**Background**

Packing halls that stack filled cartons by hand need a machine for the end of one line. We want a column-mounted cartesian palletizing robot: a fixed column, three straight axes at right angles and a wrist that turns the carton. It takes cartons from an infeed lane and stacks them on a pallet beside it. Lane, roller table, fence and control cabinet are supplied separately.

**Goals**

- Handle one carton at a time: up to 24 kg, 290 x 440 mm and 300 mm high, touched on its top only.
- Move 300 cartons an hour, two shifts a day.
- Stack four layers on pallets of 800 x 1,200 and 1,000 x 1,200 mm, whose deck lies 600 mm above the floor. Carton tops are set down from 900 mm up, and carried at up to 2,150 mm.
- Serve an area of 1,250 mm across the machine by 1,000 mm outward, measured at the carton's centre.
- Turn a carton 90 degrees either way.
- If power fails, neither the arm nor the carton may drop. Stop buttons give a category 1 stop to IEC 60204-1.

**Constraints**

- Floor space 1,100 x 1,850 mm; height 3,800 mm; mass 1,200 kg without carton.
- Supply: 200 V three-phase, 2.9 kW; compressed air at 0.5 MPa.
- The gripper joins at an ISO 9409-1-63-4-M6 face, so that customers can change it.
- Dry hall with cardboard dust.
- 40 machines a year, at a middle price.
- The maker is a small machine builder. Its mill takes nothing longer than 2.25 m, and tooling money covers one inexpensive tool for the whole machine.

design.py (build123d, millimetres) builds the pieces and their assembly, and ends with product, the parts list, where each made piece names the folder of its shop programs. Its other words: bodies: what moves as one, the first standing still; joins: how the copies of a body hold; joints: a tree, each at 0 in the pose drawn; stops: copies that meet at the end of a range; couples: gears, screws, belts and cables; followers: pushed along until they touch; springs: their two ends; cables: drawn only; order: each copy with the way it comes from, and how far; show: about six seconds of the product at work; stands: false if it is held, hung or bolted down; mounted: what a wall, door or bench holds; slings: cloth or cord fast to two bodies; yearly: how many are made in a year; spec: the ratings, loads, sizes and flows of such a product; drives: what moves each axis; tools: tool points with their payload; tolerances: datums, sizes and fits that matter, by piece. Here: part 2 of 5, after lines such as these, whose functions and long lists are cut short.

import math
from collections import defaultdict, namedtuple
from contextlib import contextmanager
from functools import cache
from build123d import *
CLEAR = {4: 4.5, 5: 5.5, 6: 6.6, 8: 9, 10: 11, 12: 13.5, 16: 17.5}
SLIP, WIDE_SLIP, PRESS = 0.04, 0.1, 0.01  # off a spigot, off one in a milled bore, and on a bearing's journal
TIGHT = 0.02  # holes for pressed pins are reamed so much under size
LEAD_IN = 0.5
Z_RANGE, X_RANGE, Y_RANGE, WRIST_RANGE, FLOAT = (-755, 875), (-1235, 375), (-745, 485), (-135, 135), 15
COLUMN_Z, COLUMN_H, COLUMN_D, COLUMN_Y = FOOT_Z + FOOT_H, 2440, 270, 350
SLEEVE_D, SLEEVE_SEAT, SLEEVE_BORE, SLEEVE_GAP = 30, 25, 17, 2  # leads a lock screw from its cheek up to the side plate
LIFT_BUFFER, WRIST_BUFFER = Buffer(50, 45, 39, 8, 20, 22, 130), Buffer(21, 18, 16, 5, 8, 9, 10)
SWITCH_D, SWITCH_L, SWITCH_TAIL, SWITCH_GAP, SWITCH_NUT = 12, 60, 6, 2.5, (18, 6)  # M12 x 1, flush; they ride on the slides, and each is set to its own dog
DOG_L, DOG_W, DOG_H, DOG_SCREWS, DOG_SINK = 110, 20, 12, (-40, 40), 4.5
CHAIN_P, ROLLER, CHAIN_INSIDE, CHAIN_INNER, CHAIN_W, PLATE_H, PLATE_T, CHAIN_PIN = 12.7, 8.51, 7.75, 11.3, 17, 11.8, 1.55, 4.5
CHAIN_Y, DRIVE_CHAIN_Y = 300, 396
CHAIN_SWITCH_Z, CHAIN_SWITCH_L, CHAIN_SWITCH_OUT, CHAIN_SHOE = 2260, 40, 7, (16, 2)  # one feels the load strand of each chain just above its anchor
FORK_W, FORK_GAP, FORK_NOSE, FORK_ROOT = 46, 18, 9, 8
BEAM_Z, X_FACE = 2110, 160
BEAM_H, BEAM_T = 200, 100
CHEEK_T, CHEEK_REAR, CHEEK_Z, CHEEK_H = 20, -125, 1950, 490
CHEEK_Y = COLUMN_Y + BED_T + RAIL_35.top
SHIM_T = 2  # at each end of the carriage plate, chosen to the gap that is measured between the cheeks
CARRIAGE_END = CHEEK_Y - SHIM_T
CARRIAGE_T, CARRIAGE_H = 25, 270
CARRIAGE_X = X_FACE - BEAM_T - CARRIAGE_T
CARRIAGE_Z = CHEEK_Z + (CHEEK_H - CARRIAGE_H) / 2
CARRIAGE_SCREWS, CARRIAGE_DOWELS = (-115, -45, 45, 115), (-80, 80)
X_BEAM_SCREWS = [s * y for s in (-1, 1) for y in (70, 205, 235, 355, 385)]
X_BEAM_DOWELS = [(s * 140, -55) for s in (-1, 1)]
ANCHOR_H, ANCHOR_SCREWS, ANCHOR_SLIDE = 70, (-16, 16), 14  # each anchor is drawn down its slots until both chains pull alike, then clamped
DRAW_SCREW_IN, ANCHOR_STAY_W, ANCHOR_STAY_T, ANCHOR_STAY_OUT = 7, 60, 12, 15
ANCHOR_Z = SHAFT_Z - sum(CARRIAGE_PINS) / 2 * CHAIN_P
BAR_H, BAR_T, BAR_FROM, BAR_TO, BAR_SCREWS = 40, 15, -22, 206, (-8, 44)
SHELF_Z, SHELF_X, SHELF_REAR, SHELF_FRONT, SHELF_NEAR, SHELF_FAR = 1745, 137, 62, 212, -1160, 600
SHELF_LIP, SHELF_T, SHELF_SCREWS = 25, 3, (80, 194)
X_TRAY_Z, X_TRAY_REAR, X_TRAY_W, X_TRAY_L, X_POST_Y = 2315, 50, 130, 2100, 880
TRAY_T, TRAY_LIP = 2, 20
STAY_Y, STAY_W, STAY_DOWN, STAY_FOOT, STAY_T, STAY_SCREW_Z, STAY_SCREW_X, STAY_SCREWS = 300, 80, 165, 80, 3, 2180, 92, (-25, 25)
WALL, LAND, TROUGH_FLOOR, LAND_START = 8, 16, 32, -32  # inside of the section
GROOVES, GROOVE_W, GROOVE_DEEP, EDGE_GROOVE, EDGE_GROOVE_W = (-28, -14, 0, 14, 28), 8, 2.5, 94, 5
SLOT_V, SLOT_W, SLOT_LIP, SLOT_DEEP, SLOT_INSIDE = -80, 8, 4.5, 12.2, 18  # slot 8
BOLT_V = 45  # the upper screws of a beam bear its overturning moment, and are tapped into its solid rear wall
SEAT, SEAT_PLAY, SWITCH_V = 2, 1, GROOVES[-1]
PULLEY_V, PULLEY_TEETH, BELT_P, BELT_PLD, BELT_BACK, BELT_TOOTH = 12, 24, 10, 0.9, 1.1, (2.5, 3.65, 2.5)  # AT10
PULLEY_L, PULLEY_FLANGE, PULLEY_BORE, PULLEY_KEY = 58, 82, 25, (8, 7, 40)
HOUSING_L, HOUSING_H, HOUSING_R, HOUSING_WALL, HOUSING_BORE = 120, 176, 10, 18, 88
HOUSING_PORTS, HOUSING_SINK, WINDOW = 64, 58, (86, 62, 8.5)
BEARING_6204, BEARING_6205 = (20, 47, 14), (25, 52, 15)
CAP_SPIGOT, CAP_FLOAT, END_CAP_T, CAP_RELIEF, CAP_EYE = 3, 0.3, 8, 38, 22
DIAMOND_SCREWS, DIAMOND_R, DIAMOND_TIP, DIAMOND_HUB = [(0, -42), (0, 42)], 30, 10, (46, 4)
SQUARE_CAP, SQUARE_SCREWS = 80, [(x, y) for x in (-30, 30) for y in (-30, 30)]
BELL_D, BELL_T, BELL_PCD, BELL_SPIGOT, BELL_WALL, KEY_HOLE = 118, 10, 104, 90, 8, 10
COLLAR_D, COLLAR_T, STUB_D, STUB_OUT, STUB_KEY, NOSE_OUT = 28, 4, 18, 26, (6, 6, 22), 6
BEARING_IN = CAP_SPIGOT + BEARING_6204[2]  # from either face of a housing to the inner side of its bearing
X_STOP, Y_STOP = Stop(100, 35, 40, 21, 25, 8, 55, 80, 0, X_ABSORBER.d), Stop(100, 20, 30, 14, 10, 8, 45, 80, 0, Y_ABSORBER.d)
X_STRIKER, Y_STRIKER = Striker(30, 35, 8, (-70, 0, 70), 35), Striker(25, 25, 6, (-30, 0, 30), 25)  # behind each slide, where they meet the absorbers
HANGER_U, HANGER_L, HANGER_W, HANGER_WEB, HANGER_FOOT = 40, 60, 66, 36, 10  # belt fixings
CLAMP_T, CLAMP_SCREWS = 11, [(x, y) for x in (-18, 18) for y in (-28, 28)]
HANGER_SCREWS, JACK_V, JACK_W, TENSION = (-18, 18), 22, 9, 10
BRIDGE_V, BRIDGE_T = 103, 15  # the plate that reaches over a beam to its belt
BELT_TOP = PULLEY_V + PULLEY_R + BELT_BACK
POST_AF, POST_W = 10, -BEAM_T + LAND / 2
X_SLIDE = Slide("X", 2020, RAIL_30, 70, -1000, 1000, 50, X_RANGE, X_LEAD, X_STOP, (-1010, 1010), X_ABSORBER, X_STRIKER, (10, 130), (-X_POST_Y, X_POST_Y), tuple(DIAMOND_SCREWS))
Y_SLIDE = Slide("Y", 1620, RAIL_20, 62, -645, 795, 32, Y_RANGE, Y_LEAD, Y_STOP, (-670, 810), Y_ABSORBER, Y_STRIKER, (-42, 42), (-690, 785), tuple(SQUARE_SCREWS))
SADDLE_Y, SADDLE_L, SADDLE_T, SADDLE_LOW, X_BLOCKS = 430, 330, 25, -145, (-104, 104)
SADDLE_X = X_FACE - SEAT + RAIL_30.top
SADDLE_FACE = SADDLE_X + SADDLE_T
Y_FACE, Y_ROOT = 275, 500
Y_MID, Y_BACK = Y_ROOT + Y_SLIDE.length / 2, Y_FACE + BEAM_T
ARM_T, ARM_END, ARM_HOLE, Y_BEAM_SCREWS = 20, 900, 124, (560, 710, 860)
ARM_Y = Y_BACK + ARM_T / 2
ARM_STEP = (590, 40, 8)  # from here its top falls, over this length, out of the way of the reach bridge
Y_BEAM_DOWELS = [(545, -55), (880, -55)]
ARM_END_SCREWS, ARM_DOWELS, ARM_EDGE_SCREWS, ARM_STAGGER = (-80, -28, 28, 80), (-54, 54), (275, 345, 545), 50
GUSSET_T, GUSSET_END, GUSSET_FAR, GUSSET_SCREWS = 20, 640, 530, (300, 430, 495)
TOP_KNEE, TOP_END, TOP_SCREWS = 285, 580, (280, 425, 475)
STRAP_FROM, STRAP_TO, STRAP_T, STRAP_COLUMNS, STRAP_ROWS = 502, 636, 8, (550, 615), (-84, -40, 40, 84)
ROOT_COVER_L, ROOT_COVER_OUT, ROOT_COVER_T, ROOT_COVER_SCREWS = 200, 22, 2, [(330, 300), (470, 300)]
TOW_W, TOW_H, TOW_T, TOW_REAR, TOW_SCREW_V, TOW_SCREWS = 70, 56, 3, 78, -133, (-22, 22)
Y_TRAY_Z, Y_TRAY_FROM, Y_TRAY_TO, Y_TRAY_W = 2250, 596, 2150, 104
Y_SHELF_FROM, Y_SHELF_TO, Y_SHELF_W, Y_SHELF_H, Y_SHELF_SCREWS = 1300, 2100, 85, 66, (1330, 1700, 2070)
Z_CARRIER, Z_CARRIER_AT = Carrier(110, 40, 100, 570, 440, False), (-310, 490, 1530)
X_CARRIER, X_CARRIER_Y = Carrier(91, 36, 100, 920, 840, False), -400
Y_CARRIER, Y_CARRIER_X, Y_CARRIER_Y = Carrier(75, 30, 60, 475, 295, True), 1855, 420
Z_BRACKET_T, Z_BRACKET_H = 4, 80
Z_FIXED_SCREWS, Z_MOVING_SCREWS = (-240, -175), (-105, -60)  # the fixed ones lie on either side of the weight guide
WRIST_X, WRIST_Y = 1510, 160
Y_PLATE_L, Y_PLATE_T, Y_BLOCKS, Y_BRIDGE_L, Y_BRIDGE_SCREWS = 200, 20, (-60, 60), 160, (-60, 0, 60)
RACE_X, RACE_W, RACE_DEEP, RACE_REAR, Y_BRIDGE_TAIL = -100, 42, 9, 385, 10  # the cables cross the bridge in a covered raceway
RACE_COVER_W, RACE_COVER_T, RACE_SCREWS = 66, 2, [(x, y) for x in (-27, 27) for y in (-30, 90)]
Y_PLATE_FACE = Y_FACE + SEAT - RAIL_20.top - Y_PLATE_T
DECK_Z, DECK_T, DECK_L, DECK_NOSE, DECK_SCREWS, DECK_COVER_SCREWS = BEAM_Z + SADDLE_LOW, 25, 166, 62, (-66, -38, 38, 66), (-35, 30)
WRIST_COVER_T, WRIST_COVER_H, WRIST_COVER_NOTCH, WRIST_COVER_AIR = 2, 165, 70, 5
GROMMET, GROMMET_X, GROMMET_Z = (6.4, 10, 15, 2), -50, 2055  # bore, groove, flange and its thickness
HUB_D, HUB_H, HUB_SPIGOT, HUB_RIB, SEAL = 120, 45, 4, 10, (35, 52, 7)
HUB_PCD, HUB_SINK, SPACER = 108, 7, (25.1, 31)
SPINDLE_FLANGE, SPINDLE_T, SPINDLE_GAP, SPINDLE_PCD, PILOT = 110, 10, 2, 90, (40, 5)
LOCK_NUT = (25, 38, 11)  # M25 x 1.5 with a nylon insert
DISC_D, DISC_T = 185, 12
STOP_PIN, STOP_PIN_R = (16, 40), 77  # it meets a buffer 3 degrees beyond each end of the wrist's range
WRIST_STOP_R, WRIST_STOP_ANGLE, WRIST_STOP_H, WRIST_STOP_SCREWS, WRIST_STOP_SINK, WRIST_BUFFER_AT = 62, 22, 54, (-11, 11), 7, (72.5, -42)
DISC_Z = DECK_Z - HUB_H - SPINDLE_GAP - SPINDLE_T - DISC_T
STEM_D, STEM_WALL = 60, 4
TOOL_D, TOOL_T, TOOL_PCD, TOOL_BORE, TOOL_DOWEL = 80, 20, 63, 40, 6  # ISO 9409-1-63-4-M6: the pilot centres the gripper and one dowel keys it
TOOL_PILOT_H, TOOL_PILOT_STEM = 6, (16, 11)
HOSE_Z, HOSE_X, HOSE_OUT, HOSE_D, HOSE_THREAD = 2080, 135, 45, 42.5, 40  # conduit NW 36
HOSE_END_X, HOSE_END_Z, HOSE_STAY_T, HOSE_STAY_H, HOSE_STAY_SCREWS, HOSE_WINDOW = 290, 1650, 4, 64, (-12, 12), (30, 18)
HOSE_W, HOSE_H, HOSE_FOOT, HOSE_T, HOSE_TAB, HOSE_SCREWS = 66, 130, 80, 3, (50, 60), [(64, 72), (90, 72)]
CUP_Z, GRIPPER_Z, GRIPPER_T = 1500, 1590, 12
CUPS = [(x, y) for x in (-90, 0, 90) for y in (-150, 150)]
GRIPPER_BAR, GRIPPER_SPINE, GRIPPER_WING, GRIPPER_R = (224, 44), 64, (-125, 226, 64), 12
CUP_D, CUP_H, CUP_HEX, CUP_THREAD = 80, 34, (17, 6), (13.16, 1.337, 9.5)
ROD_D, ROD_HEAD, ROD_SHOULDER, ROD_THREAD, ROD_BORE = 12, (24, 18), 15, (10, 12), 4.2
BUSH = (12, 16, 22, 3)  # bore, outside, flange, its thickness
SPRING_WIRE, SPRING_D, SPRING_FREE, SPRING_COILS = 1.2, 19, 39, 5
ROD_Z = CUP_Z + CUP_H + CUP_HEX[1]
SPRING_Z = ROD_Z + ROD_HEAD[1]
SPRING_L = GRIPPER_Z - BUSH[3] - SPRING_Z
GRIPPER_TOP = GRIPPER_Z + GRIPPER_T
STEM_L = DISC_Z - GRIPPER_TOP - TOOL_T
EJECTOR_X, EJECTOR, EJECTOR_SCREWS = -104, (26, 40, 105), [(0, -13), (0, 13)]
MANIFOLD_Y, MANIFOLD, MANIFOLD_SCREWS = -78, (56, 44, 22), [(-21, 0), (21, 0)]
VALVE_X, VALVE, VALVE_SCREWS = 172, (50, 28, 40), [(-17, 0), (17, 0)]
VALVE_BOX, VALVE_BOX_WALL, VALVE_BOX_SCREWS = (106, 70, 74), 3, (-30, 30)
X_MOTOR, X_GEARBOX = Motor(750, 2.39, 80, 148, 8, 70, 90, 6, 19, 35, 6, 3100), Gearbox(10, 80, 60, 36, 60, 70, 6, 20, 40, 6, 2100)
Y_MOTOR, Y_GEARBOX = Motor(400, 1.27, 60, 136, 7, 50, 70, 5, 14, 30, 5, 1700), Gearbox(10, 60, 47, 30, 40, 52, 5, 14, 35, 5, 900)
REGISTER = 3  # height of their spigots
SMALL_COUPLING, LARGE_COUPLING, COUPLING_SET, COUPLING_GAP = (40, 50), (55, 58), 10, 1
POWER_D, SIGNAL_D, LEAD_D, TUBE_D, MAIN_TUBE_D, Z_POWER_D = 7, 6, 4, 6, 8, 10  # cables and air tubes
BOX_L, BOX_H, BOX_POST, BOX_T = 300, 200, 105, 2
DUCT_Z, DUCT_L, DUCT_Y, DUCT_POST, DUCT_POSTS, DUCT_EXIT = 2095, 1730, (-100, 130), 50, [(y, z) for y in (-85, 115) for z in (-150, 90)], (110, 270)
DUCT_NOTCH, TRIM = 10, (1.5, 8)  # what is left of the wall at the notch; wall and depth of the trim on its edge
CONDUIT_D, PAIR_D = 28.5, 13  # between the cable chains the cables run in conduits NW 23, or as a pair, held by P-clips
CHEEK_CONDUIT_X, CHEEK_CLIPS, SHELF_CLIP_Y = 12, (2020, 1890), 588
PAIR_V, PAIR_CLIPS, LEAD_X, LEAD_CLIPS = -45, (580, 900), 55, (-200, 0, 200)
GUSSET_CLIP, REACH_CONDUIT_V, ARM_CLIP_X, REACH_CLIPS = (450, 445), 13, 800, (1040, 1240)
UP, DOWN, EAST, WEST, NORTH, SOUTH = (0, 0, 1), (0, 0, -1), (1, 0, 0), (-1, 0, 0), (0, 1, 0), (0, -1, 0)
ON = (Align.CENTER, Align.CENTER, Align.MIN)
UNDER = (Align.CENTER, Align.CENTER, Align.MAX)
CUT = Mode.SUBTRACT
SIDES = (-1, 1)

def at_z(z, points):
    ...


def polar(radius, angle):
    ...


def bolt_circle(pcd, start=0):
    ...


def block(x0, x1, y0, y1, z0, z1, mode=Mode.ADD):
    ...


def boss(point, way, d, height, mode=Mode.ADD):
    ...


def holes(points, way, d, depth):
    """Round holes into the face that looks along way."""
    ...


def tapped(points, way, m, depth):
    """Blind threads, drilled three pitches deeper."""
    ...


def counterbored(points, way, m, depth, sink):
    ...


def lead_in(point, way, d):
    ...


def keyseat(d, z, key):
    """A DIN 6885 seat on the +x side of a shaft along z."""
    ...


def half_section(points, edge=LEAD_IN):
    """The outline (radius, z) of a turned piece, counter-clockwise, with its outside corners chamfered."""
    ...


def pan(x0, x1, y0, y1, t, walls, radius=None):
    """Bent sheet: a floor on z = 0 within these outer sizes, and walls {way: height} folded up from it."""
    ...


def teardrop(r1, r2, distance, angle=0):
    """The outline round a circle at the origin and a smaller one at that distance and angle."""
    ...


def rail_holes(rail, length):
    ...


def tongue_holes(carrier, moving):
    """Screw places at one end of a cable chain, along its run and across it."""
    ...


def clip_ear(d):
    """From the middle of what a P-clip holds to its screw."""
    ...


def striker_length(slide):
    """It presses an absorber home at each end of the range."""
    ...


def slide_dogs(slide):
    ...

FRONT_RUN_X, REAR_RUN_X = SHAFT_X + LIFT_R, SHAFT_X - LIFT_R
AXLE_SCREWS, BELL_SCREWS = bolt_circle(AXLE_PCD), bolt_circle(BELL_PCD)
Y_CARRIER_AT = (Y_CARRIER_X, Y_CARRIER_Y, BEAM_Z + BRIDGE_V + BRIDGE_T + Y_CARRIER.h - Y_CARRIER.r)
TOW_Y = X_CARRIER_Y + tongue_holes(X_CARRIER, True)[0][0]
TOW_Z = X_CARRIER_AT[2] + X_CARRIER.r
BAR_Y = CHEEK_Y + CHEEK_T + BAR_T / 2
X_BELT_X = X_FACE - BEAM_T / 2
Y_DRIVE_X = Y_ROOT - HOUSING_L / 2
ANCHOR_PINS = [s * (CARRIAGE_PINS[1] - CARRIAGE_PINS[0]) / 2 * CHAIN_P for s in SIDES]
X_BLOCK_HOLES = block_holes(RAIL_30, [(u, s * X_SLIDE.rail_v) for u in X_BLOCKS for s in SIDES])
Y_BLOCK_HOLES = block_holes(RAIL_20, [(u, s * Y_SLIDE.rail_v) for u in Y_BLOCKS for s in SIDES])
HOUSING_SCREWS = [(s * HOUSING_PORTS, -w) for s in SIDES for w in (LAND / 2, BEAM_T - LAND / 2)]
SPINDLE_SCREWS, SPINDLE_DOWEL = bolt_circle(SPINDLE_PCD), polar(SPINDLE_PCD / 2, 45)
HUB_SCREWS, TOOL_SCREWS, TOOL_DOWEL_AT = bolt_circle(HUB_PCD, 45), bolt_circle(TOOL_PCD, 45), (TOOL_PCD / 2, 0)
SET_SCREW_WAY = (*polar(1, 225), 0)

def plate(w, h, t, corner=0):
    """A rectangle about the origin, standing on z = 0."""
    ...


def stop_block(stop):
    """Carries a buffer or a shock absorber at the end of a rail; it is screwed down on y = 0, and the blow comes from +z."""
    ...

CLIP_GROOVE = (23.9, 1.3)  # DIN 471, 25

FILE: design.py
def make_lock_sleeve():
    """Its shoulder, z = 0, bears on the inside of the cheek."""
    seat, nose = SLEEVE_SEAT / 2 + TIGHT, COLUMN_Y + SLEEVE_GAP - CHEEK_Y
    with BuildPart() as part:
        revolve(half_section([(0, nose), (SLEEVE_D / 2, nose), (SLEEVE_D / 2, 0), (seat, 0), (seat, CHEEK_T), (0, CHEEK_T)]), Axis.Z)
        holes([(0, 0, CHEEK_T)], UP, SLEEVE_BORE, CHEEK_T - nose)
    return part.part


def make_cheek_shim():
    with BuildPart() as part:
        add(plate(CARRIAGE_T, CARRIAGE_H, SHIM_T))
        holes([(0, z, SHIM_T) for z in CARRIAGE_SCREWS], UP, CLEAR[10], SHIM_T)
        holes([(0, z, SHIM_T) for z in CARRIAGE_DOWELS], UP, CLEAR[8], SHIM_T)
    return part.part


def make_carriage_plate():
    t, anchors = CARRIAGE_T, [s * CHAIN_Y + y for s in SIDES for y in ANCHOR_SCREWS]
    with BuildPart() as part:
        with BuildSketch():
            Rectangle(2 * CARRIAGE_END, CARRIAGE_H)
            with Locations([(y, ANCHOR_Z - CARRIAGE_Z) for y in anchors]):
                SlotCenterToCenter(ANCHOR_SLIDE, CLEAR[8], rotation=90, mode=CUT)
        extrude(amount=t)
        holes([(y, BEAM_Z + BOLT_V - CARRIAGE_Z, t) for y in X_BEAM_SCREWS], UP, CLEAR[10], t)
        holes([(y, BEAM_Z + SLOT_V - CARRIAGE_Z, t) for y in X_BEAM_SCREWS], UP, CLEAR[8], t)
        holes([(y, BEAM_Z + v - CARRIAGE_Z, t) for y, v in X_BEAM_DOWELS], UP, 8 - TIGHT, t)
        holes([(s * STAY_Y + y, STAY_SCREW_Z - CARRIAGE_Z, t) for s in SIDES for y in STAY_SCREWS], UP, 5, t)
        tapped([(y, -CARRIAGE_H / 2, t / 2) for y in anchors], SOUTH, 8, 21)
        tapped([(y, CARRIAGE_H / 2, LEAD_X - clip_ear(LEAD_D) - CARRIAGE_X) for y in LEAD_CLIPS], NORTH, 5, 10)
        for s in SIDES:
            tapped([(s * CARRIAGE_END, z, t / 2) for z in CARRIAGE_SCREWS], (s, 0, 0), 10, 24)
            holes([(s * CARRIAGE_END, z, t / 2) for z in CARRIAGE_DOWELS], (s, 0, 0), 8 - TIGHT, 18)
    return part.part


def make_chain_anchor():
    """Straddles the front run of a lift chain, which is pinned to it at two joints."""
    run = CARRIAGE_X - FRONT_RUN_X
    with BuildPart() as part:
        add(plate(ANCHOR_H, FORK_W, run + FORK_NOSE))
        block(-ANCHOR_H / 2, ANCHOR_H / 2, -FORK_GAP / 2, FORK_GAP / 2, run - FORK_ROOT, run + FORK_NOSE, CUT)
        tapped([(0, y, 0) for y in ANCHOR_SCREWS], DOWN, 8, 16)
        tapped([(-ANCHOR_H / 2, 0, DRAW_SCREW_IN)], WEST, 8, 28)
        holes([(x, FORK_W / 2, run) for x in ANCHOR_PINS], NORTH, CHAIN_PIN, FORK_W)
    return part.part


def make_anchor_stay():
    """Under the edge of the carriage plate, whose back is x = 0; the anchor's draw screw bears on it."""
    t = ANCHOR_STAY_T
    with BuildPart() as part:
        block(-ANCHOR_STAY_OUT, CARRIAGE_T, -ANCHOR_STAY_W / 2, ANCHOR_STAY_W / 2, 0, t)
        holes([(-DRAW_SCREW_IN, 0, t), *[(CARRIAGE_T / 2, y, t) for y in ANCHOR_SCREWS]], UP, CLEAR[8], t)
    return part.part


def make_shelf_bar():
    with BuildPart() as part:
        block(BAR_FROM, BAR_TO, -BAR_T / 2, BAR_T / 2, -BAR_H / 2, BAR_H / 2)
        holes([(x, BAR_T / 2, 0) for x in BAR_SCREWS], NORTH, CLEAR[6], BAR_T)
        tapped([(x, 0, BAR_H / 2) for x in SHELF_SCREWS], UP, 5, 12)
    return part.part


def make_travel_shelf():
    with BuildPart() as part:
        add(pan(SHELF_REAR - SHELF_X, SHELF_FRONT - SHELF_X, SHELF_NEAR, SHELF_FAR, SHELF_T, {EAST: SHELF_LIP, WEST: SHELF_LIP}))
        holes([(x - SHELF_X, s * BAR_Y, SHELF_T) for x in SHELF_SCREWS for s in SIDES], UP, CLEAR[5], SHELF_T)
        holes([(x, X_CARRIER_Y + y, SHELF_T) for y, x in tongue_holes(X_CARRIER, False)], UP, CLEAR[5], SHELF_T)
        holes([(clip_ear(CONDUIT_D), SHELF_CLIP_Y, SHELF_T)], UP, CLEAR[5], SHELF_T)
    return part.part


def make_travel_tray():
    with BuildPart() as part:
        add(pan(0, X_TRAY_W, -X_TRAY_L / 2, X_TRAY_L / 2, TRAY_T, {EAST: TRAY_LIP}))
        holes([(X_FACE + POST_W - X_TRAY_REAR, y, TRAY_T) for y in X_SLIDE.posts], UP, CLEAR[6], TRAY_T)
        holes([(STAY_SCREW_X - X_TRAY_REAR, s * STAY_Y, TRAY_T) for s in SIDES], UP, CLEAR[5], TRAY_T)
    return part.part


def make_tray_stay():
    """Its foot, on z = 0, lies under the tray; its leg goes down behind the carriage plate."""
    with BuildPart() as part:
        add(pan(-STAY_T, STAY_FOOT, -STAY_W / 2, STAY_W / 2, STAY_T, {WEST: STAY_DOWN}))
        holes([(STAY_SCREW_X - CARRIAGE_X, 0, STAY_T)], UP, CLEAR[5], STAY_T)
        holes([(0, y, X_TRAY_Z - STAY_SCREW_Z) for y in STAY_SCREWS], EAST, CLEAR[5], STAY_T)
        holes([(0, 0, X_TRAY_Z - CHAIN_SWITCH_Z)], EAST, SWITCH_D + 0.5, STAY_T)
    return part.part


def carrier_bracket(wall_x, screws, base_y):
    """Holds one end of the lift's cable chain; the floor is screwed to the column or the cheek."""
    t, lane = Z_BRACKET_T, Z_CARRIER_AT[1] - base_y
    with BuildPart() as part:
        add(pan(0, screws[1] + 15 - wall_x, -Z_BRACKET_H / 2, Z_BRACKET_H / 2, t, {WEST: lane + Z_CARRIER.w / 2 + 5}))
        holes([(x - wall_x, 0, t) for x in screws], UP, CLEAR[6], t)
        holes([(t, 0, lane + across) for _, across in tongue_holes(Z_CARRIER, False)], EAST, CLEAR[5], t)
    return part.part


Z_FIXED_X, Z_MOVING_X = Z_CARRIER_AT[0] - Z_CARRIER.r - Z_BRACKET_T, Z_CARRIER_AT[0] + Z_CARRIER.r


def make_column_chain_bracket():
    return carrier_bracket(Z_FIXED_X, Z_FIXED_SCREWS, COLUMN_Y)


def make_cheek_chain_bracket():
    return carrier_bracket(Z_MOVING_X, Z_MOVING_SCREWS, CHEEK_Y + CHEEK_T)


# ================================================================ beams and their ends
def beam_section():
    """Outline and hollow of the extrusion, as (height, depth): ribbed face, belt trough on top, one T-slot behind."""
    top, back = BEAM_H / 2, -BEAM_T
    outline = [(-top + 1, 0)]
    for v, w in [(-EDGE_GROOVE, EDGE_GROOVE_W), *[(v, GROOVE_W) for v in GROOVES], (EDGE_GROOVE, EDGE_GROOVE_W)]:
        outline += [(v - w / 2, 0), (v - w / 2 + 1.5, -GROOVE_DEEP), (v + w / 2 - 1.5, -GROOVE_DEEP), (v + w / 2, 0)]
    outline += [(top - 1, 0), (top, -1), (top, -LAND), (TROUGH_FLOOR + 3, -LAND), (TROUGH_FLOOR, -LAND - 3),
                (TROUGH_FLOOR, back + LAND + 3), (TROUGH_FLOOR + 3, back + LAND), (top, back + LAND), (top, back + 1), (top - 1, back)]
    slot = [(SLOT_W / 2, 0), (SLOT_W / 2, SLOT_LIP), (SLOT_INSIDE / 2, SLOT_LIP), (SLOT_INSIDE / 2, SLOT_LIP + 4), (5, SLOT_DEEP)]
    outline += [(SLOT_V + a, back + b) for a, b in slot] + [(SLOT_V - a, back + b) for a, b in reversed(slot)]
    outline += [(-top + 1, back), (-top, back + 1), (-top, -1)]
    half = [(WALL - top, -LAND - 3), (WALL - top + 3, -LAND), (LAND_START, -LAND), (LAND_START + WALL, -WALL),
            (TROUGH_FLOOR - 2 * WALL, -WALL), (TROUGH_FLOOR - WALL, -LAND)]
    return outline, half + [(v, back - w) for v, w in reversed(half)]


def rail_places(slide):
    return [(slide.rail_from + slide.rail_to) / 2 + u for u in rail_holes(slide.rail, slide.rail_to - slide.rail_from)]


def beam(slide):
    outline, hollow = beam_section()
    end = slide.length / 2
    with BuildPart() as part:
        with BuildSketch(Plane.YZ):
            Polygon(*outline, align=None)
            Polygon(*hollow, align=None, mode=CUT)
        extrude(amount=end, both=True)
        for s, stop in zip(SIDES, slide.stops):
            shoulder = slide.rail_v + slide.rail.w / 2  # each rail is pushed against the outer side of its seat
            block(-end, end, s * shoulder, s * (shoulder - slide.rail.w - SEAT_PLAY), -SEAT, 0, CUT)
            holes([(u, s * slide.rail_v, 0) for u in rail_places(slide)], UP, slide.rail.screw, LAND)
            holes([(stop - s * slide.stop.heel, side * slide.stop.screws_apart / 2, 0) for side in SIDES], UP, slide.stop.screw, LAND)
            tapped([(s * end, PULLEY_V + v, w) for v, w in HOUSING_SCREWS], (s, 0, 0), 6, 20)
        tapped([(u, BEAM_H / 2, POST_W) for u in slide.posts], NORTH, 6, 12)
        tapped([(dog + u, SWITCH_V, -GROOVE_DEEP) for dog in slide_dogs(slide) for u in DOG_SCREWS], UP, 4, 12)
    return part.part


def make_travel_beam():
    with BuildPart() as part:
        add(beam(X_SLIDE))
        holes([(y, BOLT_V, -BEAM_T) for y in X_BEAM_SCREWS], DOWN, 10, LAND)
        holes(at_z(-BEAM_T, X_BEAM_DOWELS), DOWN, 8 + TIGHT, LAND)
        tapped([(y, PAIR_V - clip_ear(PAIR_D), -BEAM_T) for y in PAIR_CLIPS], DOWN, 5, 10)
    return part.part


def make_reach_beam():
    with BuildPart() as part:
        add(beam(Y_SLIDE))
        holes([(x - Y_MID, v, 0) for x in STRAP_COLUMNS for v in STRAP_ROWS], UP, 6, LAND)
        holes([(x - Y_MID, v, -BEAM_T) for x, v in Y_BEAM_DOWELS], DOWN, 8 + TIGHT, LAND)
        holes([(x - Y_MID, BOLT_V, -BEAM_T) for x in Y_BEAM_SCREWS + Y_SHELF_SCREWS], DOWN, 8, LAND)
        tapped([(x - Y_MID, REACH_CONDUIT_V + clip_ear(CONDUIT_D), -BEAM_T) for x in REACH_CLIPS], DOWN, 5, 10)
    return part.part


def pulley_housing(cap_screws):
    """The pulley turns about z; the face at +x goes against the beam."""
    end = HOUSING_L / 2
    with BuildPart() as part:
        Box(HOUSING_L, HOUSING_H, BEAM_T, align=UNDER)
        fillet(part.edges().filter_by(Axis.Z).group_by(Axis.X)[0], HOUSING_R)
        holes([(0, 0, -BEAM_T)], DOWN, HOUSING_BORE, BEAM_T - HOUSING_WALL)
        holes([(0, 0, 0)], UP, BEARING_6204[1], HOUSING_WALL)
        lead_in((0, 0, -BEAM_T), DOWN, HOUSING_BORE)
        lead_in((0, 0, 0), UP, BEARING_6204[1])
        with BuildSketch(Plane.YZ):  # both runs of the belt pass here
            with Locations((0, -BEAM_T / 2)):
                RectangleRounded(*WINDOW)
        extrude(amount=end, mode=CUT)
        counterbored([(-end, v, w) for v, w in HOUSING_SCREWS], WEST, 6, HOUSING_L, HOUSING_SINK)
        tapped(at_z(-BEAM_T, BELL_SCREWS), DOWN, 6, 12)
        tapped(at_z(0, cap_screws), UP, 6, 10)
    return part.part


def make_travel_housing():
    return pulley_housing(DIAMOND_SCREWS)


def make_reach_housing():
    return pulley_housing(SQUARE_SCREWS)


def cap_back(screws):
    """The ring that keeps the bearing's outer race, with end float; the eye for the shaft; the screw holes."""
    boss((0, 0, 0), DOWN, BEARING_6204[1] - 2 * SLIP, CAP_SPIGOT - CAP_FLOAT)
    chamfer(edges().group_by(Axis.Z)[0], LEAD_IN)
    holes([(0, 0, -CAP_SPIGOT)], DOWN, CAP_RELIEF, CAP_SPIGOT)
    holes([(0, 0, 0)], DOWN, CAP_EYE, 2 * END_CAP_T)
    holes(at_z(END_CAP_T, screws), UP, CLEAR[6], END_CAP_T)


def make_diamond_cap():
    with BuildPart() as part:
        for x, y in DIAMOND_SCREWS:
            extrude(teardrop(DIAMOND_R, DIAMOND_TIP, abs(y), math.copysign(90, y)), END_CAP_T)
        boss((0, 0, END_CAP_T), UP, *DIAMOND_HUB)
        cap_back(DIAMOND_SCREWS)
    return part.part


def make_square_cap():
    with BuildPart() as part:
        add(plate(SQUARE_CAP, SQUARE_CAP, END_CAP_T, 4))
        cap_back(SQUARE_SCREWS)
    return part.part


def make_bearing_flange():
    """Closes the back of a pulley housing and carries the rear bearing; z = 0 is its seat."""
    spigot, recess = (HOUSING_BORE - WIDE_SLIP) / 2, BELL_T - REGISTER
    with BuildPart() as part:
        revolve(half_section([(BEARING_6204[1] / 2, -BEARING_IN), (spigot, -BEARING_IN), (spigot, 0), (BELL_D / 2, 0), (BELL_D / 2, BELL_T),
                              (BELL_SPIGOT / 2, BELL_T), (BELL_SPIGOT / 2, recess - 0.5), (CAP_RELIEF / 2, recess - 0.5),
                              (CAP_RELIEF / 2, -CAP_SPIGOT), (BEARING_6204[1] / 2, -CAP_SPIGOT)]), Axis.Z)
        holes(at_z(BELL_T, BELL_SCREWS), UP, CLEAR[6], BELL_T)
    return part.part


PULLEY_BACK = -BEAM_T + BEARING_IN + COLLAR_T
STUB_END = -BEAM_T - BELL_T - STUB_OUT
STUB_KEY_IN = 3 + STUB_KEY[2] / 2


def pulley_shaft(rear):
    """Along z through a housing; rear is the outline behind the rear bearing."""
    journal, seat, collar = (BEARING_6204[0] + PRESS) / 2, (PULLEY_BORE - PRESS) / 2, COLLAR_D / 2
    groove, groove_r = PULLEY_BACK + PULLEY_L, CLIP_GROOVE[0] / 2
    with BuildPart() as part:
        revolve(half_section([*rear, (journal, 1 - BEAM_T), (journal, BEARING_IN - BEAM_T), (collar, BEARING_IN - BEAM_T), (collar, PULLEY_BACK), (seat, PULLEY_BACK),
                              (seat, groove), (groove_r, groove), (groove_r, groove + CLIP_GROOVE[1]), (seat, groove + CLIP_GROOVE[1]),
                              (seat, -BEARING_IN), (journal, -BEARING_IN), (journal, NOSE_OUT), (0, NOSE_OUT)]), Axis.Z)
        keyseat(PULLEY_BORE, -BEAM_T / 2, PULLEY_KEY)
    return part.part


def make_idler_shaft():
    return pulley_shaft([(0, 1 - BEAM_T)])


def make_drive_shaft():
    stub = (STUB_D - PRESS) / 2
    with BuildPart() as part:
        add(pulley_shaft([(0, STUB_END), (stub, STUB_END), (stub, 1 - BEAM_T)]))
        keyseat(STUB_D, STUB_END + STUB_KEY_IN, STUB_KEY)
    return part.part


COUPLING_Z = STUB_OUT + COUPLING_GAP / 2


def bell_length(gearbox):
    return STUB_OUT + COUPLING_GAP + gearbox.shaft_l


def bell(gearbox):
    """Carries a gearbox over its coupling; z = 0 is its seat."""
    length, inner, spigot = bell_length(gearbox), gearbox.pcd / 2 + gearbox.screw, (BELL_SPIGOT - SLIP) / 2
    outer, floor = inner + 5, length - BELL_WALL
    with BuildPart() as part:
        revolve(half_section([(inner, -REGISTER), (spigot, -REGISTER), (spigot, 0), (BELL_D / 2, 0), (BELL_D / 2, BELL_T), (outer, BELL_T), (outer, length),
                              (gearbox.spigot / 2, length), (gearbox.spigot / 2, floor), (inner, floor)]), Axis.Z)
        holes(at_z(BELL_T, BELL_SCREWS), UP, CLEAR[6], BELL_T)
        holes(at_z(length, bolt_circle(gearbox.pcd, 45)), UP, CLEAR[gearbox.screw], BELL_WALL)
        holes([Vector(SET_SCREW_WAY) * outer + (0, 0, COUPLING_Z + s * COUPLING_SET) for s in SIDES], SET_SCREW_WAY, KEY_HOLE, 8)  # for the hexagon key
    return part.part


def make_large_bell():
    return bell(X_GEARBOX)


def make_small_bell():
    return bell(Y_GEARBOX)


def make_travel_stop():
    return stop_block(X_STOP)


def make_reach_stop():
    return stop_block(Y_STOP)


def striker_bar(slide):
    """z = 0 lies against the back of its slide."""
    striker = slide.striker
    with BuildPart() as part:
        Box(striker_length(slide), striker.w, striker.h, align=UNDER)
        tapped([(u, 0, 0) for u in striker.screws], UP, striker.screw, 3 * striker.screw)
    return part.part


def make_travel_striker():
    return striker_bar(X_SLIDE)


def make_reach_striker():
    return striker_bar(Y_SLIDE)


HANGER_H = BRIDGE_V - BELT_TOP


def make_belt_hanger():
    """Reaches into the trough and presses a belt end into its toothed plate; two are drawn together by a jack screw."""
    with BuildPart() as part:
        add(plate(HANGER_L, HANGER_W, HANGER_FOOT))
        add(plate(HANGER_L, HANGER_WEB, HANGER_H))
        holes(at_z(HANGER_FOOT, CLAMP_SCREWS), UP, CLEAR[5], HANGER_FOOT)
        tapped([(x, 0, HANGER_H) for x in HANGER_SCREWS], UP, 6, 12)
        holes([(HANGER_L / 2, JACK_W, JACK_V)], EAST, CLEAR[6], HANGER_L)
        tapped([(HANGER_L / 2, -JACK_W, JACK_V)], EAST, 6, 30)
    return part.part


def hanger_holes(middle, angle):
    """In a bridge plate: round holes for the fixed hanger, slots for the one that tensions the belt."""
    place = Pos(*middle) * Rot(0, 0, angle)
    holes([(place * Pos(-HANGER_U + u, 0, BRIDGE_T)).position for u in HANGER_SCREWS], UP, CLEAR[6], BRIDGE_T)
    extrude(tension_slots(place), BRIDGE_T, mode=CUT)


def tension_slots(place):
    with BuildSketch() as slots:
        with Locations([place * Pos(HANGER_U + u - TENSION / 4, 0) for u in HANGER_SCREWS]):
            SlotCenterToCenter(TENSION, CLEAR[6])
    return slots.sketch


# ================================================================ saddle and the root of the reach beam
BLOCK_SINK, ARM_SINK, GUSSET_SINK = 9, 11, 9
GUSSET_V = -(BEAM_H + GUSSET_T) / 2


def make_saddle():
    t = SADDLE_T
    with BuildPart() as part:
        block(-SADDLE_L / 2, SADDLE_L / 2, SADDLE_LOW, BRIDGE_V, 0, t)
        fillet(part.edges().filter_by(Axis.Z), 2)
        counterbored(at_z(t, X_BLOCK_HOLES + [(u, 0) for u in X_STRIKER.screws]), UP, 8, t, BLOCK_SINK)
        holes([(u, SWITCH_V, t) for u in X_SLIDE.switches], UP, SWITCH_D, t)
        counterbored([(ARM_Y - SADDLE_Y, v, 0) for v in ARM_END_SCREWS], DOWN, 10, t, ARM_SINK)
        counterbored([(y - SADDLE_Y, GUSSET_V, 0) for y in GUSSET_SCREWS], DOWN, 8, t, GUSSET_SINK)
        holes([(ARM_Y - SADDLE_Y, v, t) for v in ARM_DOWELS], UP, 6 - TIGHT, t)
        holes([(TOW_Y - SADDLE_Y + u, TOW_SCREW_V, t) for u in TOW_SCREWS], UP, 5, t)
        tapped([(y - SADDLE_Y, BRIDGE_V, t / 2) for y in TOP_SCREWS], NORTH, 8, 18)
    return part.part


def make_arm_plate():
    """Carries the reach beam by its back; the origin is at the saddle, on the beam's middle."""
    t, end, (step_x, slope, fall) = ARM_T, ARM_END - SADDLE_FACE, ARM_STEP
    with BuildPart() as part:
        with BuildSketch() as outline:
            foot = (step_x + slope - SADDLE_FACE, BRIDGE_V - fall)
            Polygon((0, -BEAM_H / 2), (end, -BEAM_H / 2), (end, BRIDGE_V - fall), foot, (step_x - SADDLE_FACE, BRIDGE_V), (0, BRIDGE_V), align=None)
            fillet(outline.vertices().sort_by_distance(foot)[0], 20)
        extrude(amount=t)
        chamfer(part.edges().filter_by(Axis.Z).group_by(Axis.X)[-1], 8)
        holes([(Y_DRIVE_X - SADDLE_FACE, PULLEY_V, t)], UP, ARM_HOLE, t)
        holes([(x - SADDLE_FACE, v, t) for x in Y_BEAM_SCREWS for v in (BOLT_V, SLOT_V)], UP, CLEAR[8], t)
        holes([(ARM_CLIP_X - SADDLE_FACE, REACH_CONDUIT_V + clip_ear(CONDUIT_D), t)], UP, 5, t)
        holes([(x - SADDLE_FACE, v, t) for x, v in Y_BEAM_DOWELS], UP, 8 - TIGHT, t)
        tapped([(0, v, t / 2) for v in ARM_END_SCREWS], WEST, 10, 24)
        holes([(0, v, t / 2) for v in ARM_DOWELS], WEST, 6 - TIGHT, 14)
        tapped([(x - SADDLE_FACE, BRIDGE_V, t / 2) for x in ARM_EDGE_SCREWS], NORTH, 8, 18)
        tapped([(x - SADDLE_FACE + ARM_STAGGER, -BEAM_H / 2, t / 2) for x in ARM_EDGE_SCREWS], SOUTH, 8, 18)
    return part.part


def on_saddle(points, z=None):
    """Plan positions, from the middle of the saddle's face."""
    return [(x - SADDLE_FACE, y - SADDLE_Y) + (() if z is None else (z,)) for x, y in points]


def make_gusset():
    """The reach beam stands on it."""
    t = GUSSET_T
    with BuildPart() as part:
        with BuildSketch():
            Polygon(*on_saddle([(SADDLE_FACE, Y_FACE), (GUSSET_END, Y_FACE), (GUSSET_END, Y_BACK + ARM_T), (SADDLE_FACE + 30, GUSSET_FAR), (SADDLE_FACE, GUSSET_FAR)]), align=None)
        extrude(amount=t)
        holes(on_saddle([(x + ARM_STAGGER, ARM_Y) for x in ARM_EDGE_SCREWS], t), UP, CLEAR[8], t)
        holes(on_saddle(ROOT_COVER_SCREWS, t), UP, CLEAR[4], t)
        holes(on_saddle([(GUSSET_CLIP[0], GUSSET_CLIP[1] - clip_ear(CONDUIT_D))], t), UP, 5, t)
        tapped(on_saddle([(SADDLE_FACE, y) for y in GUSSET_SCREWS], t / 2), WEST, 8, 16)
        tapped(on_saddle([(x, Y_FACE) for x in STRAP_COLUMNS], t / 2), SOUTH, 6, 14)
    return part.part


def make_saddle_bridge():
    """Ties saddle and arm plate together on top, and reaches back over the belt."""
    rear, near = X_BELT_X - HANGER_W / 2, SADDLE_Y - SADDLE_L / 2
    with BuildPart() as part:
        with BuildSketch():
            Polygon(*on_saddle([(rear, near), (TOP_KNEE, near), (TOP_END, Y_BACK), (TOP_END, Y_BACK + ARM_T + 5), (SADDLE_FACE, GUSSET_FAR), (rear, GUSSET_FAR)]), align=None)
        extrude(amount=BRIDGE_T)
        holes(on_saddle([(x, ARM_Y) for x in ARM_EDGE_SCREWS] + [(SADDLE_X + SADDLE_T / 2, y) for y in TOP_SCREWS], BRIDGE_T), UP, CLEAR[8], BRIDGE_T)
        hanger_holes((X_BELT_X - SADDLE_FACE, 0), 90)
    return part.part

STRAP_SCREWS = [(x - STRAP_FROM, v) for x in STRAP_COLUMNS for v in (*STRAP_ROWS, GUSSET_V)]


def make_root_strap():
    with BuildPart() as part:
        block(0, STRAP_TO - STRAP_FROM, -BEAM_H / 2 - GUSSET_T, BEAM_H / 2, 0, STRAP_T)
        fillet(part.edges().filter_by(Axis.Z), 4)
        holes(at_z(STRAP_T, STRAP_SCREWS), UP, CLEAR[6], STRAP_T)
    return part.part


CLINCH_NUT = (5.4, 0.9, 7.9, 2)  # M4: shank and body


def make_root_cover():
    """Its face is z = 0; the origin is the lower corner at the strap."""
    t, clear = ROOT_COVER_T, ROOT_COVER_OUT - 1
    with BuildPart() as part:
        add(pan(0, ROOT_COVER_L, 0, BEAM_H + 1, t, {WEST: clear, NORTH: clear, SOUTH: 65, EAST: ROOT_COVER_OUT + BEAM_T - 2}))
        holes([(Y_ROOT - x, t, y - Y_FACE + ROOT_COVER_OUT) for x, y in ROOT_COVER_SCREWS], NORTH, CLINCH_NUT[0], t)
    return part.part


def make_tow_bracket():
    with BuildPart() as part:
        add(pan(TOW_REAR - SADDLE_FACE, TOW_T, -TOW_W / 2, TOW_W / 2, TOW_T, {EAST: TOW_H}))
        holes([(SHELF_X - SADDLE_FACE + x, 0, TOW_T) for _, x in tongue_holes(X_CARRIER, True)], UP, CLEAR[5], TOW_T)
        holes([(TOW_T, y, BEAM_Z + TOW_SCREW_V - TOW_Z) for y in TOW_SCREWS], EAST, CLEAR[5], TOW_T)
    return part.part


def make_reach_tray():
    with BuildPart() as part:
        add(pan(Y_TRAY_FROM - Y_MID, Y_TRAY_TO - Y_MID, 0, Y_TRAY_W, TRAY_T, {SOUTH: TRAY_LIP + 5, NORTH: TRAY_LIP + 5}))
        holes([(u, -POST_W, TRAY_T) for u in Y_SLIDE.posts], UP, CLEAR[6], TRAY_T)
    return part.part


Y_SHELF_Z = Y_CARRIER_AT[2] - Y_CARRIER.r - SHELF_T


def make_reach_shelf():
    with BuildPart() as part:
        add(pan(0, Y_SHELF_TO - Y_SHELF_FROM, 0, Y_SHELF_W, SHELF_T, {SOUTH: Y_SHELF_H}))
        holes([(x - Y_SHELF_FROM, SHELF_T, BEAM_Z + BOLT_V - Y_SHELF_Z) for x in Y_SHELF_SCREWS], NORTH, CLEAR[8], SHELF_T)
        holes([(Y_CARRIER_X - x - Y_SHELF_FROM, Y_CARRIER_Y - Y_BACK + y, SHELF_T) for x, y in tongue_holes(Y_CARRIER, False)], UP, CLEAR[5], SHELF_T)
    return part.part


# ================================================================ reach carriage and wrist
Y_BLOCK_SINK, Y_STRIKER_SINK = 5.5, 7
DECK_V = SADDLE_LOW + DECK_T / 2
DECK_BACK = Y_PLATE_FACE - WRIST_Y
HOSE_SCREWS_UV = [(x, HOSE_Z + z - BEAM_Z) for x, z in HOSE_SCREWS]


def make_reach_carriage():
    t = Y_PLATE_T
    with BuildPart() as part:
        block(-Y_PLATE_L / 2, Y_PLATE_L / 2, SADDLE_LOW, BRIDGE_V, 0, t)
        fillet(part.edges().filter_by(Axis.Z), 2)
        counterbored(at_z(t, Y_BLOCK_HOLES), UP, 5, t, Y_BLOCK_SINK)
        counterbored([(u, 0, t) for u in Y_STRIKER.screws], UP, 6, t, Y_STRIKER_SINK)
        holes([(u, SWITCH_V, t) for u in Y_SLIDE.switches], UP, SWITCH_D, t)
        tapped([(x, SADDLE_LOW, t / 2) for x in WRIST_STOP_SCREWS], SOUTH, 6, 15)
        holes([(x, DECK_V, t) for x in DECK_SCREWS], UP, CLEAR[8], t)
        holes(at_z(t, HOSE_SCREWS_UV), UP, 5, t)
        tapped([(x, BRIDGE_V, t / 2) for x in Y_BRIDGE_SCREWS], NORTH, 6, 12)
    return part.part


Y_TOW_HOLES = [(Y_CARRIER_X - x - WRIST_X, Y_CARRIER_Y - Y_FACE + y) for x, y in tongue_holes(Y_CARRIER, True)]
Y_BRIDGE_HOLES = [(x, Y_PLATE_FACE + Y_PLATE_T / 2 - Y_FACE) for x in Y_BRIDGE_SCREWS]


def make_reach_bridge():
    """Reaches over the beam to its belt, and on to the cable chain behind it."""
    front, knee, rear = Y_PLATE_FACE - Y_FACE, RACE_REAR - Y_FACE, Y_CARRIER_Y + Y_CARRIER.w / 2 - Y_FACE
    left, right = RACE_X - RACE_COVER_W / 2, Y_BRIDGE_L / 2
    with BuildPart() as part:
        with BuildSketch() as outline:
            Polygon((left, front), (right, front), (right, rear), (Y_BRIDGE_TAIL, rear), (Y_BRIDGE_TAIL, knee), (left, knee), align=None)
            inside, *corners = outline.vertices().sort_by_distance((Y_BRIDGE_TAIL, knee))
            fillet(corners, 4)
            fillet(outline.vertices().sort_by_distance(inside)[0], 12)
        extrude(amount=BRIDGE_T)
        block(RACE_X - RACE_W / 2, RACE_X + RACE_W / 2, front, knee, BRIDGE_T - RACE_DEEP, BRIDGE_T, CUT)
        holes([(RACE_X + x, y, BRIDGE_T) for x, y in RACE_SCREWS], UP, 4, BRIDGE_T)
        holes(at_z(BRIDGE_T, Y_BRIDGE_HOLES), UP, CLEAR[6], BRIDGE_T)
        holes(at_z(BRIDGE_T, Y_TOW_HOLES), UP, 5, BRIDGE_T)
        hanger_holes((0, BEAM_T / 2), 0)
    return part.part


def make_raceway_cover():
    with BuildPart() as part:
        block(-RACE_COVER_W / 2, RACE_COVER_W / 2, Y_PLATE_FACE - Y_FACE, RACE_REAR - Y_FACE, 0, RACE_COVER_T)
        fillet(part.edges().filter_by(Axis.Z), 4)
        holes(at_z(RACE_COVER_T, RACE_SCREWS), UP, CLEAR[4], RACE_COVER_T)
    return part.part


def make_wrist_deck():
    with BuildPart() as part:
        block(-DECK_L / 2, DECK_L / 2, -DECK_NOSE, DECK_BACK, 0, DECK_T)
        fillet(part.edges().filter_by(Axis.Z).group_by(Axis.Y)[0], 4)
        holes([(0, 0, DECK_T)], UP, BELL_SPIGOT, DECK_T)
        lead_in((0, 0, DECK_T), UP, BELL_SPIGOT)
        lead_in((0, 0, 0), DOWN, BELL_SPIGOT)
        tapped(at_z(DECK_T, BELL_SCREWS), UP, 6, 17)
        counterbored(at_z(DECK_T, HUB_SCREWS), UP, 6, DECK_T, HUB_SINK)
        tapped([(x, DECK_BACK, DECK_T / 2) for x in DECK_SCREWS], NORTH, 8, 17)
        for s in SIDES:
            tapped([(s * DECK_L / 2, y, DECK_T / 2) for y in DECK_COVER_SCREWS], (s, 0, 0), 4, 10)
    return part.part


COVER_NOSE = DECK_NOSE + WRIST_COVER_AIR + WRIST_COVER_T


def make_wrist_cover():
    """Its face is z = 0; the gearbox looks out through the notch in its top."""
    half, depth, notch = DECK_L / 2 + WRIST_COVER_T, COVER_NOSE + DECK_BACK - 1, WRIST_COVER_NOTCH / 2
    with BuildPart() as part:
        add(pan(-half, half, 0, WRIST_COVER_H, WRIST_COVER_T, {EAST: depth, WEST: depth, NORTH: depth}))
        block(-notch, notch, WRIST_COVER_H - WRIST_COVER_T, WRIST_COVER_H, COVER_NOSE - notch, depth, CUT)
        holes([(half, DECK_T / 2, COVER_NOSE + y) for y in DECK_COVER_SCREWS], EAST, CLEAR[4], 2 * half)
        holes([(-GROMMET_X, GROMMET_Z - DECK_Z, WRIST_COVER_T)], UP, GROMMET[1], WRIST_COVER_T)
    return part.part


def make_hose_bracket():
    with BuildPart() as part:
        add(pan(HOSE_X - HOSE_W / 2, HOSE_X + HOSE_W / 2, 0, HOSE_H, HOSE_T, {SOUTH: HOSE_FOOT}))
        block(HOSE_TAB[0], HOSE_X, HOSE_TAB[1], HOSE_H, 0, HOSE_T)
        holes(at_z(HOSE_T, HOSE_SCREWS), UP, CLEAR[5], HOSE_T)
        holes([(HOSE_X, HOSE_T, HOSE_OUT)], NORTH, HOSE_THREAD + 0.5, HOSE_T)
    return part.part


UPPER_SEAT = HUB_SPIGOT - BEARING_6205[2]
LOWER_SEAT = UPPER_SEAT - HUB_RIB


def make_wrist_hub():
    """Two angular-contact bearings sit back to back against its rib, with the lip seal below; z = 0 lies under the deck."""
    seat, spigot, rib = BEARING_6205[1] / 2, (BELL_SPIGOT - SLIP) / 2, BEARING_6205[1] / 2 - 3.5
    with BuildPart() as part:
        revolve(half_section([(seat, -HUB_H), (HUB_D / 2, -HUB_H), (HUB_D / 2, 0), (spigot, 0), (spigot, HUB_SPIGOT), (seat, HUB_SPIGOT),
                              (seat, UPPER_SEAT), (rib, UPPER_SEAT), (rib, LOWER_SEAT), (seat, LOWER_SEAT)]), Axis.Z)
        tapped(at_z(0, HUB_SCREWS), UP, 6, 14)
    return part.part


def wrist_buffer_seat(side):
    """The point on a flank of the wrist stop where a buffer stands, and the way that flank looks."""
    angle = 90 - side * WRIST_STOP_ANGLE
    return (*polar(WRIST_BUFFER_AT[0], angle), WRIST_BUFFER_AT[1]), (*polar(1, angle - side * 90), 0)


def make_wrist_stop():
    """A sector about the wrist's axis that hangs under the edge of the reach carriage."""
    back = DECK_BACK + Y_PLATE_T
    half = back * math.tan(math.radians(WRIST_STOP_ANGLE))
    with BuildPart() as part:
        with BuildSketch():
            Polygon((0, 0), (half, back), (-half, back), align=None)
            Circle(WRIST_STOP_R, mode=CUT)
        extrude(amount=-WRIST_STOP_H)
        counterbored([(x, back - Y_PLATE_T / 2, -WRIST_STOP_H) for x in WRIST_STOP_SCREWS], DOWN, 6, WRIST_STOP_H, WRIST_STOP_SINK)
        for point, way in map(wrist_buffer_seat, SIDES):
            tapped([point], way, WRIST_BUFFER.thread, WRIST_BUFFER.stud + 1.5)
    return part.part


SPINDLE_Z = DISC_Z + DISC_T
SPINDLE_TOP = DECK_Z + DECK_T + STUB_OUT - SPINDLE_Z
NUT_SEAT = DECK_Z + HUB_SPIGOT - SPINDLE_Z
SPINDLE_THREAD = (NUT_SEAT, NUT_SEAT + LOCK_NUT[2] + 1)


def make_spindle():
    """z = 0 is the face that carries the stem."""
    pilot, journal, thread, stub = (PILOT[0] - SLIP) / 2, (BEARING_6205[0] + PRESS) / 2, LOCK_NUT[0] / 2, (STUB_D - PRESS) / 2
    shoulder, relief = DECK_Z + LOWER_SEAT - BEARING_6205[2] - SPINDLE_Z, thread - 1.1
    with BuildPart() as part:
        revolve(half_section([(0, -PILOT[1]), (pilot, -PILOT[1]), (pilot, 0), (SPINDLE_FLANGE / 2, 0), (SPINDLE_FLANGE / 2, SPINDLE_T), (SEAL[0] / 2, SPINDLE_T),
                              (SEAL[0] / 2, shoulder), (journal, shoulder), (journal, NUT_SEAT - 3), (relief, NUT_SEAT - 3), (relief, NUT_SEAT), (thread, NUT_SEAT),
                              (thread, SPINDLE_THREAD[1]), (stub, SPINDLE_THREAD[1]), (stub, SPINDLE_TOP), (0, SPINDLE_TOP)]), Axis.Z)
        holes(at_z(SPINDLE_T, SPINDLE_SCREWS), UP, 8, SPINDLE_T)
        holes(at_z(SPINDLE_T, [SPINDLE_DOWEL]), UP, 6 + TIGHT, SPINDLE_T)
        keyseat(STUB_D, SPINDLE_TOP - STUB_KEY_IN, STUB_KEY)
    return part.part


def ring(inside, outside, height, edge=LEAD_IN):
    with BuildPart() as part:
        revolve(half_section([(inside / 2, 0), (outside / 2, 0), (outside / 2, height), (inside / 2, height)], edge), Axis.Z)
    return part.part


def make_bearing_spacer():
    """Between the inner rings. It is faced to match the hub's rib and set the preload, so that the nut can be drawn up tight."""
    return ring(*SPACER, HUB_RIB)


def make_stem_disc():
    with BuildPart() as part:
        add(ring(PILOT[0], DISC_D, DISC_T))
        holes(at_z(DISC_T, SPINDLE_SCREWS), UP, CLEAR[8], DISC_T)
        holes(at_z(DISC_T, [SPINDLE_DOWEL]), UP, 6 - TIGHT, DISC_T)
        holes([(0, -STOP_PIN_R, DISC_T)], UP, STOP_PIN[0] - TIGHT, DISC_T)
    return part.part


def make_stem_tube():
    return ring(STEM_D - 2 * STEM_WALL, STEM_D, STEM_L, 0)


def make_tool_flange():
    with BuildPart() as part:
        add(ring(TOOL_BORE, TOOL_D, TOOL_T))
        tapped(at_z(0, TOOL_SCREWS), DOWN, 6, 10)
        holes([(*TOOL_DOWEL_AT, 0)], DOWN, TOOL_DOWEL + TIGHT, 9)
    return part.part


def make_tool_pilot():
    """Its stem is pressed into the gripper plate, whose top is z = 0."""
    pilot, stem, deep = (TOOL_BORE - SLIP) / 2, TOOL_PILOT_STEM[0] / 2 + TIGHT, TOOL_PILOT_STEM[1]
    with BuildPart() as part:
        revolve(half_section([(0, -deep), (stem, -deep), (stem, 0), (pilot, 0), (pilot, TOOL_PILOT_H), (0, TOOL_PILOT_H)]), Axis.Z)
    return part.part


# ================================================================ gripper
GRIPPER_FITTINGS = [(EJECTOR_X + x, y) for x, y in EJECTOR_SCREWS] + [(x, MANIFOLD_Y + y) for x, y in MANIFOLD_SCREWS] + [(VALVE_X + x, y) for x, y in VALVE_SCREWS]


def make_gripper_plate():
    t, row = GRIPPER_T, CUPS[-1][1]
    with BuildPart() as part:
        with BuildSketch() as outline:
            Rectangle(GRIPPER_SPINE, 2 * row)
            with GridLocations(1, 2 * row, 1, 2):
                Rectangle(*GRIPPER_BAR)
            with Locations((sum(GRIPPER_WING[:2]) / 2, 0)):
                Rectangle(GRIPPER_WING[1] - GRIPPER_WING[0], GRIPPER_WING[2])
            fillet(outline.vertices(), GRIPPER_R)
        extrude(amount=t)
        holes(at_z(t, CUPS), UP, BUSH[1], t)
        holes(at_z(t, TOOL_SCREWS), UP, CLEAR[6], t)
        holes([(*TOOL_DOWEL_AT, t)], UP, TOOL_DOWEL - TIGHT, t)
        holes([(0, 0, t)], UP, TOOL_PILOT_STEM[0], t)
        holes(at_z(t, GRIPPER_FITTINGS), UP, CLEAR[4], t)
        for s in SIDES:
            tapped([(VALVE_X + x, s * GRIPPER_WING[2] / 2, t / 2) for x in VALVE_BOX_SCREWS], (0, s, 0), 4, 9)
        tapped([(GRIPPER_WING[1], y, t / 2) for y in HOSE_STAY_SCREWS], EAST, 5, 10)
    return part.part


ROD_NUT_Z = GRIPPER_TOP - ROD_Z
ROD_L = ROD_NUT_Z + ROD_THREAD[1]
ROD_PORT = (5, 6)  # M5 for the tube fitting


def make_cup_stem():
    """Hollow; it slides in its bush between the nut and the shoulder inside the spring."""
    slide, thread, shoulder = (ROD_D - SLIP) / 2, ROD_THREAD[0] / 2, SPRING_Z + SPRING_L - FLOAT - ROD_Z
    with BuildPart() as part:
        revolve(half_section([(0, 0), (ROD_HEAD[0] / 2, 0), (ROD_HEAD[0] / 2, ROD_HEAD[1]), (ROD_SHOULDER / 2, ROD_HEAD[1]), (ROD_SHOULDER / 2, shoulder),
                              (slide, shoulder), (slide, ROD_NUT_Z), (thread - 0.8, ROD_NUT_Z), (thread - 0.8, ROD_NUT_Z + 2), (thread, ROD_NUT_Z + 2), (thread, ROD_L), (0, ROD_L)], 0.4), Axis.Z)
        holes([(0, 0, 0)], DOWN, ROD_BORE, ROD_L)
        holes([(0, 0, 0)], DOWN, CUP_THREAD[0], CUP_THREAD[2] + 2.5)
        holes([(0, 0, 0)], DOWN, 11.8, CUP_THREAD[2] + 5.5)
        holes([(0, 0, ROD_L)], UP, *ROD_PORT)
    return part.part


def make_cup_spring():
    return ring(SPRING_D - 2 * SPRING_WIRE, SPRING_D, SPRING_L, 0)


VALVE_PORT_Y, VALVE_PORT_Z, VALVE_PLUG_Z = 7, GRIPPER_T + 12, GRIPPER_T + 30
VALVE_INLETS = {"air": (-VALVE_PORT_Y, VALVE_PORT_Z), "switch": (VALVE_PORT_Y, VALVE_PORT_Z)}
VALVE_OUTLETS = {"air": (-VALVE_PORT_Y, VALVE_PORT_Z), "release": (VALVE_PORT_Y, VALVE_PORT_Z), "switch": (0, VALVE_PLUG_Z)}


def make_hose_stay():
    """Carries the lower end of the conduit; z = 0 is its top, and its leg is screwed to the end of the gripper plate."""
    t, out, half = HOSE_STAY_T, HOSE_END_X - GRIPPER_WING[1], GRIPPER_WING[2] / 2
    with BuildPart() as part:
        add(pan(0, out + half, -half, half, t, {WEST: HOSE_STAY_H}))
        holes([(out, 0, t)], UP, HOSE_THREAD + 0.5, t)
        holes([(t, y, HOSE_END_Z - GRIPPER_Z - GRIPPER_T / 2) for y in HOSE_STAY_SCREWS], EAST, CLEAR[5], t)
        with BuildSketch(Plane.YZ):
            with Locations((0, HOSE_END_Z - GRIPPER_Z - VALVE_PORT_Z)):
                SlotOverall(*HOSE_WINDOW)
        extrude(amount=t, mode=CUT)
    return part.part


def make_valve_box():
    """Drops over the valve and the end of the gripper plate."""
    length, width, height = VALVE_BOX
    wall, inside = VALVE_BOX_WALL, GRIPPER_WING[2] + 0.4
    with BuildPart() as part:
        Box(length, width, height, align=ON)
        fillet(part.edges().filter_by(Axis.Z) + part.edges().group_by(Axis.Z)[-1], 4)
        Box(length - 2 * wall + 0.6, inside, height - wall, align=ON, mode=CUT)
        block(-length / 2, length / 2, -inside / 2, inside / 2, 0, GRIPPER_T, CUT)
        holes([(x, width / 2, GRIPPER_T / 2) for x in VALVE_BOX_SCREWS], NORTH, CLEAR[4], width)
        for s, ports in zip(SIDES, (VALVE_OUTLETS, VALVE_INLETS)):
            holes([(s * length / 2, y, z) for y, z in ports.values()], (s, 0, 0), 11, wall)
    return part.part


def make_cable_duct():
    """Covers the cables behind the column; those of the lift leave through the notch in its side."""
    depth = DUCT_POST + BOX_T - 1
    with BuildPart() as part:
        add(pan(*DUCT_Y, -DUCT_L / 2, DUCT_L / 2, BOX_T, {EAST: depth, WEST: depth}))
        block(DUCT_Y[1] - BOX_T, DUCT_Y[1], *DUCT_EXIT, DUCT_NOTCH, depth, CUT)
        holes(at_z(BOX_T, DUCT_POSTS), UP, CLEAR[6], BOX_T)
    return part.part
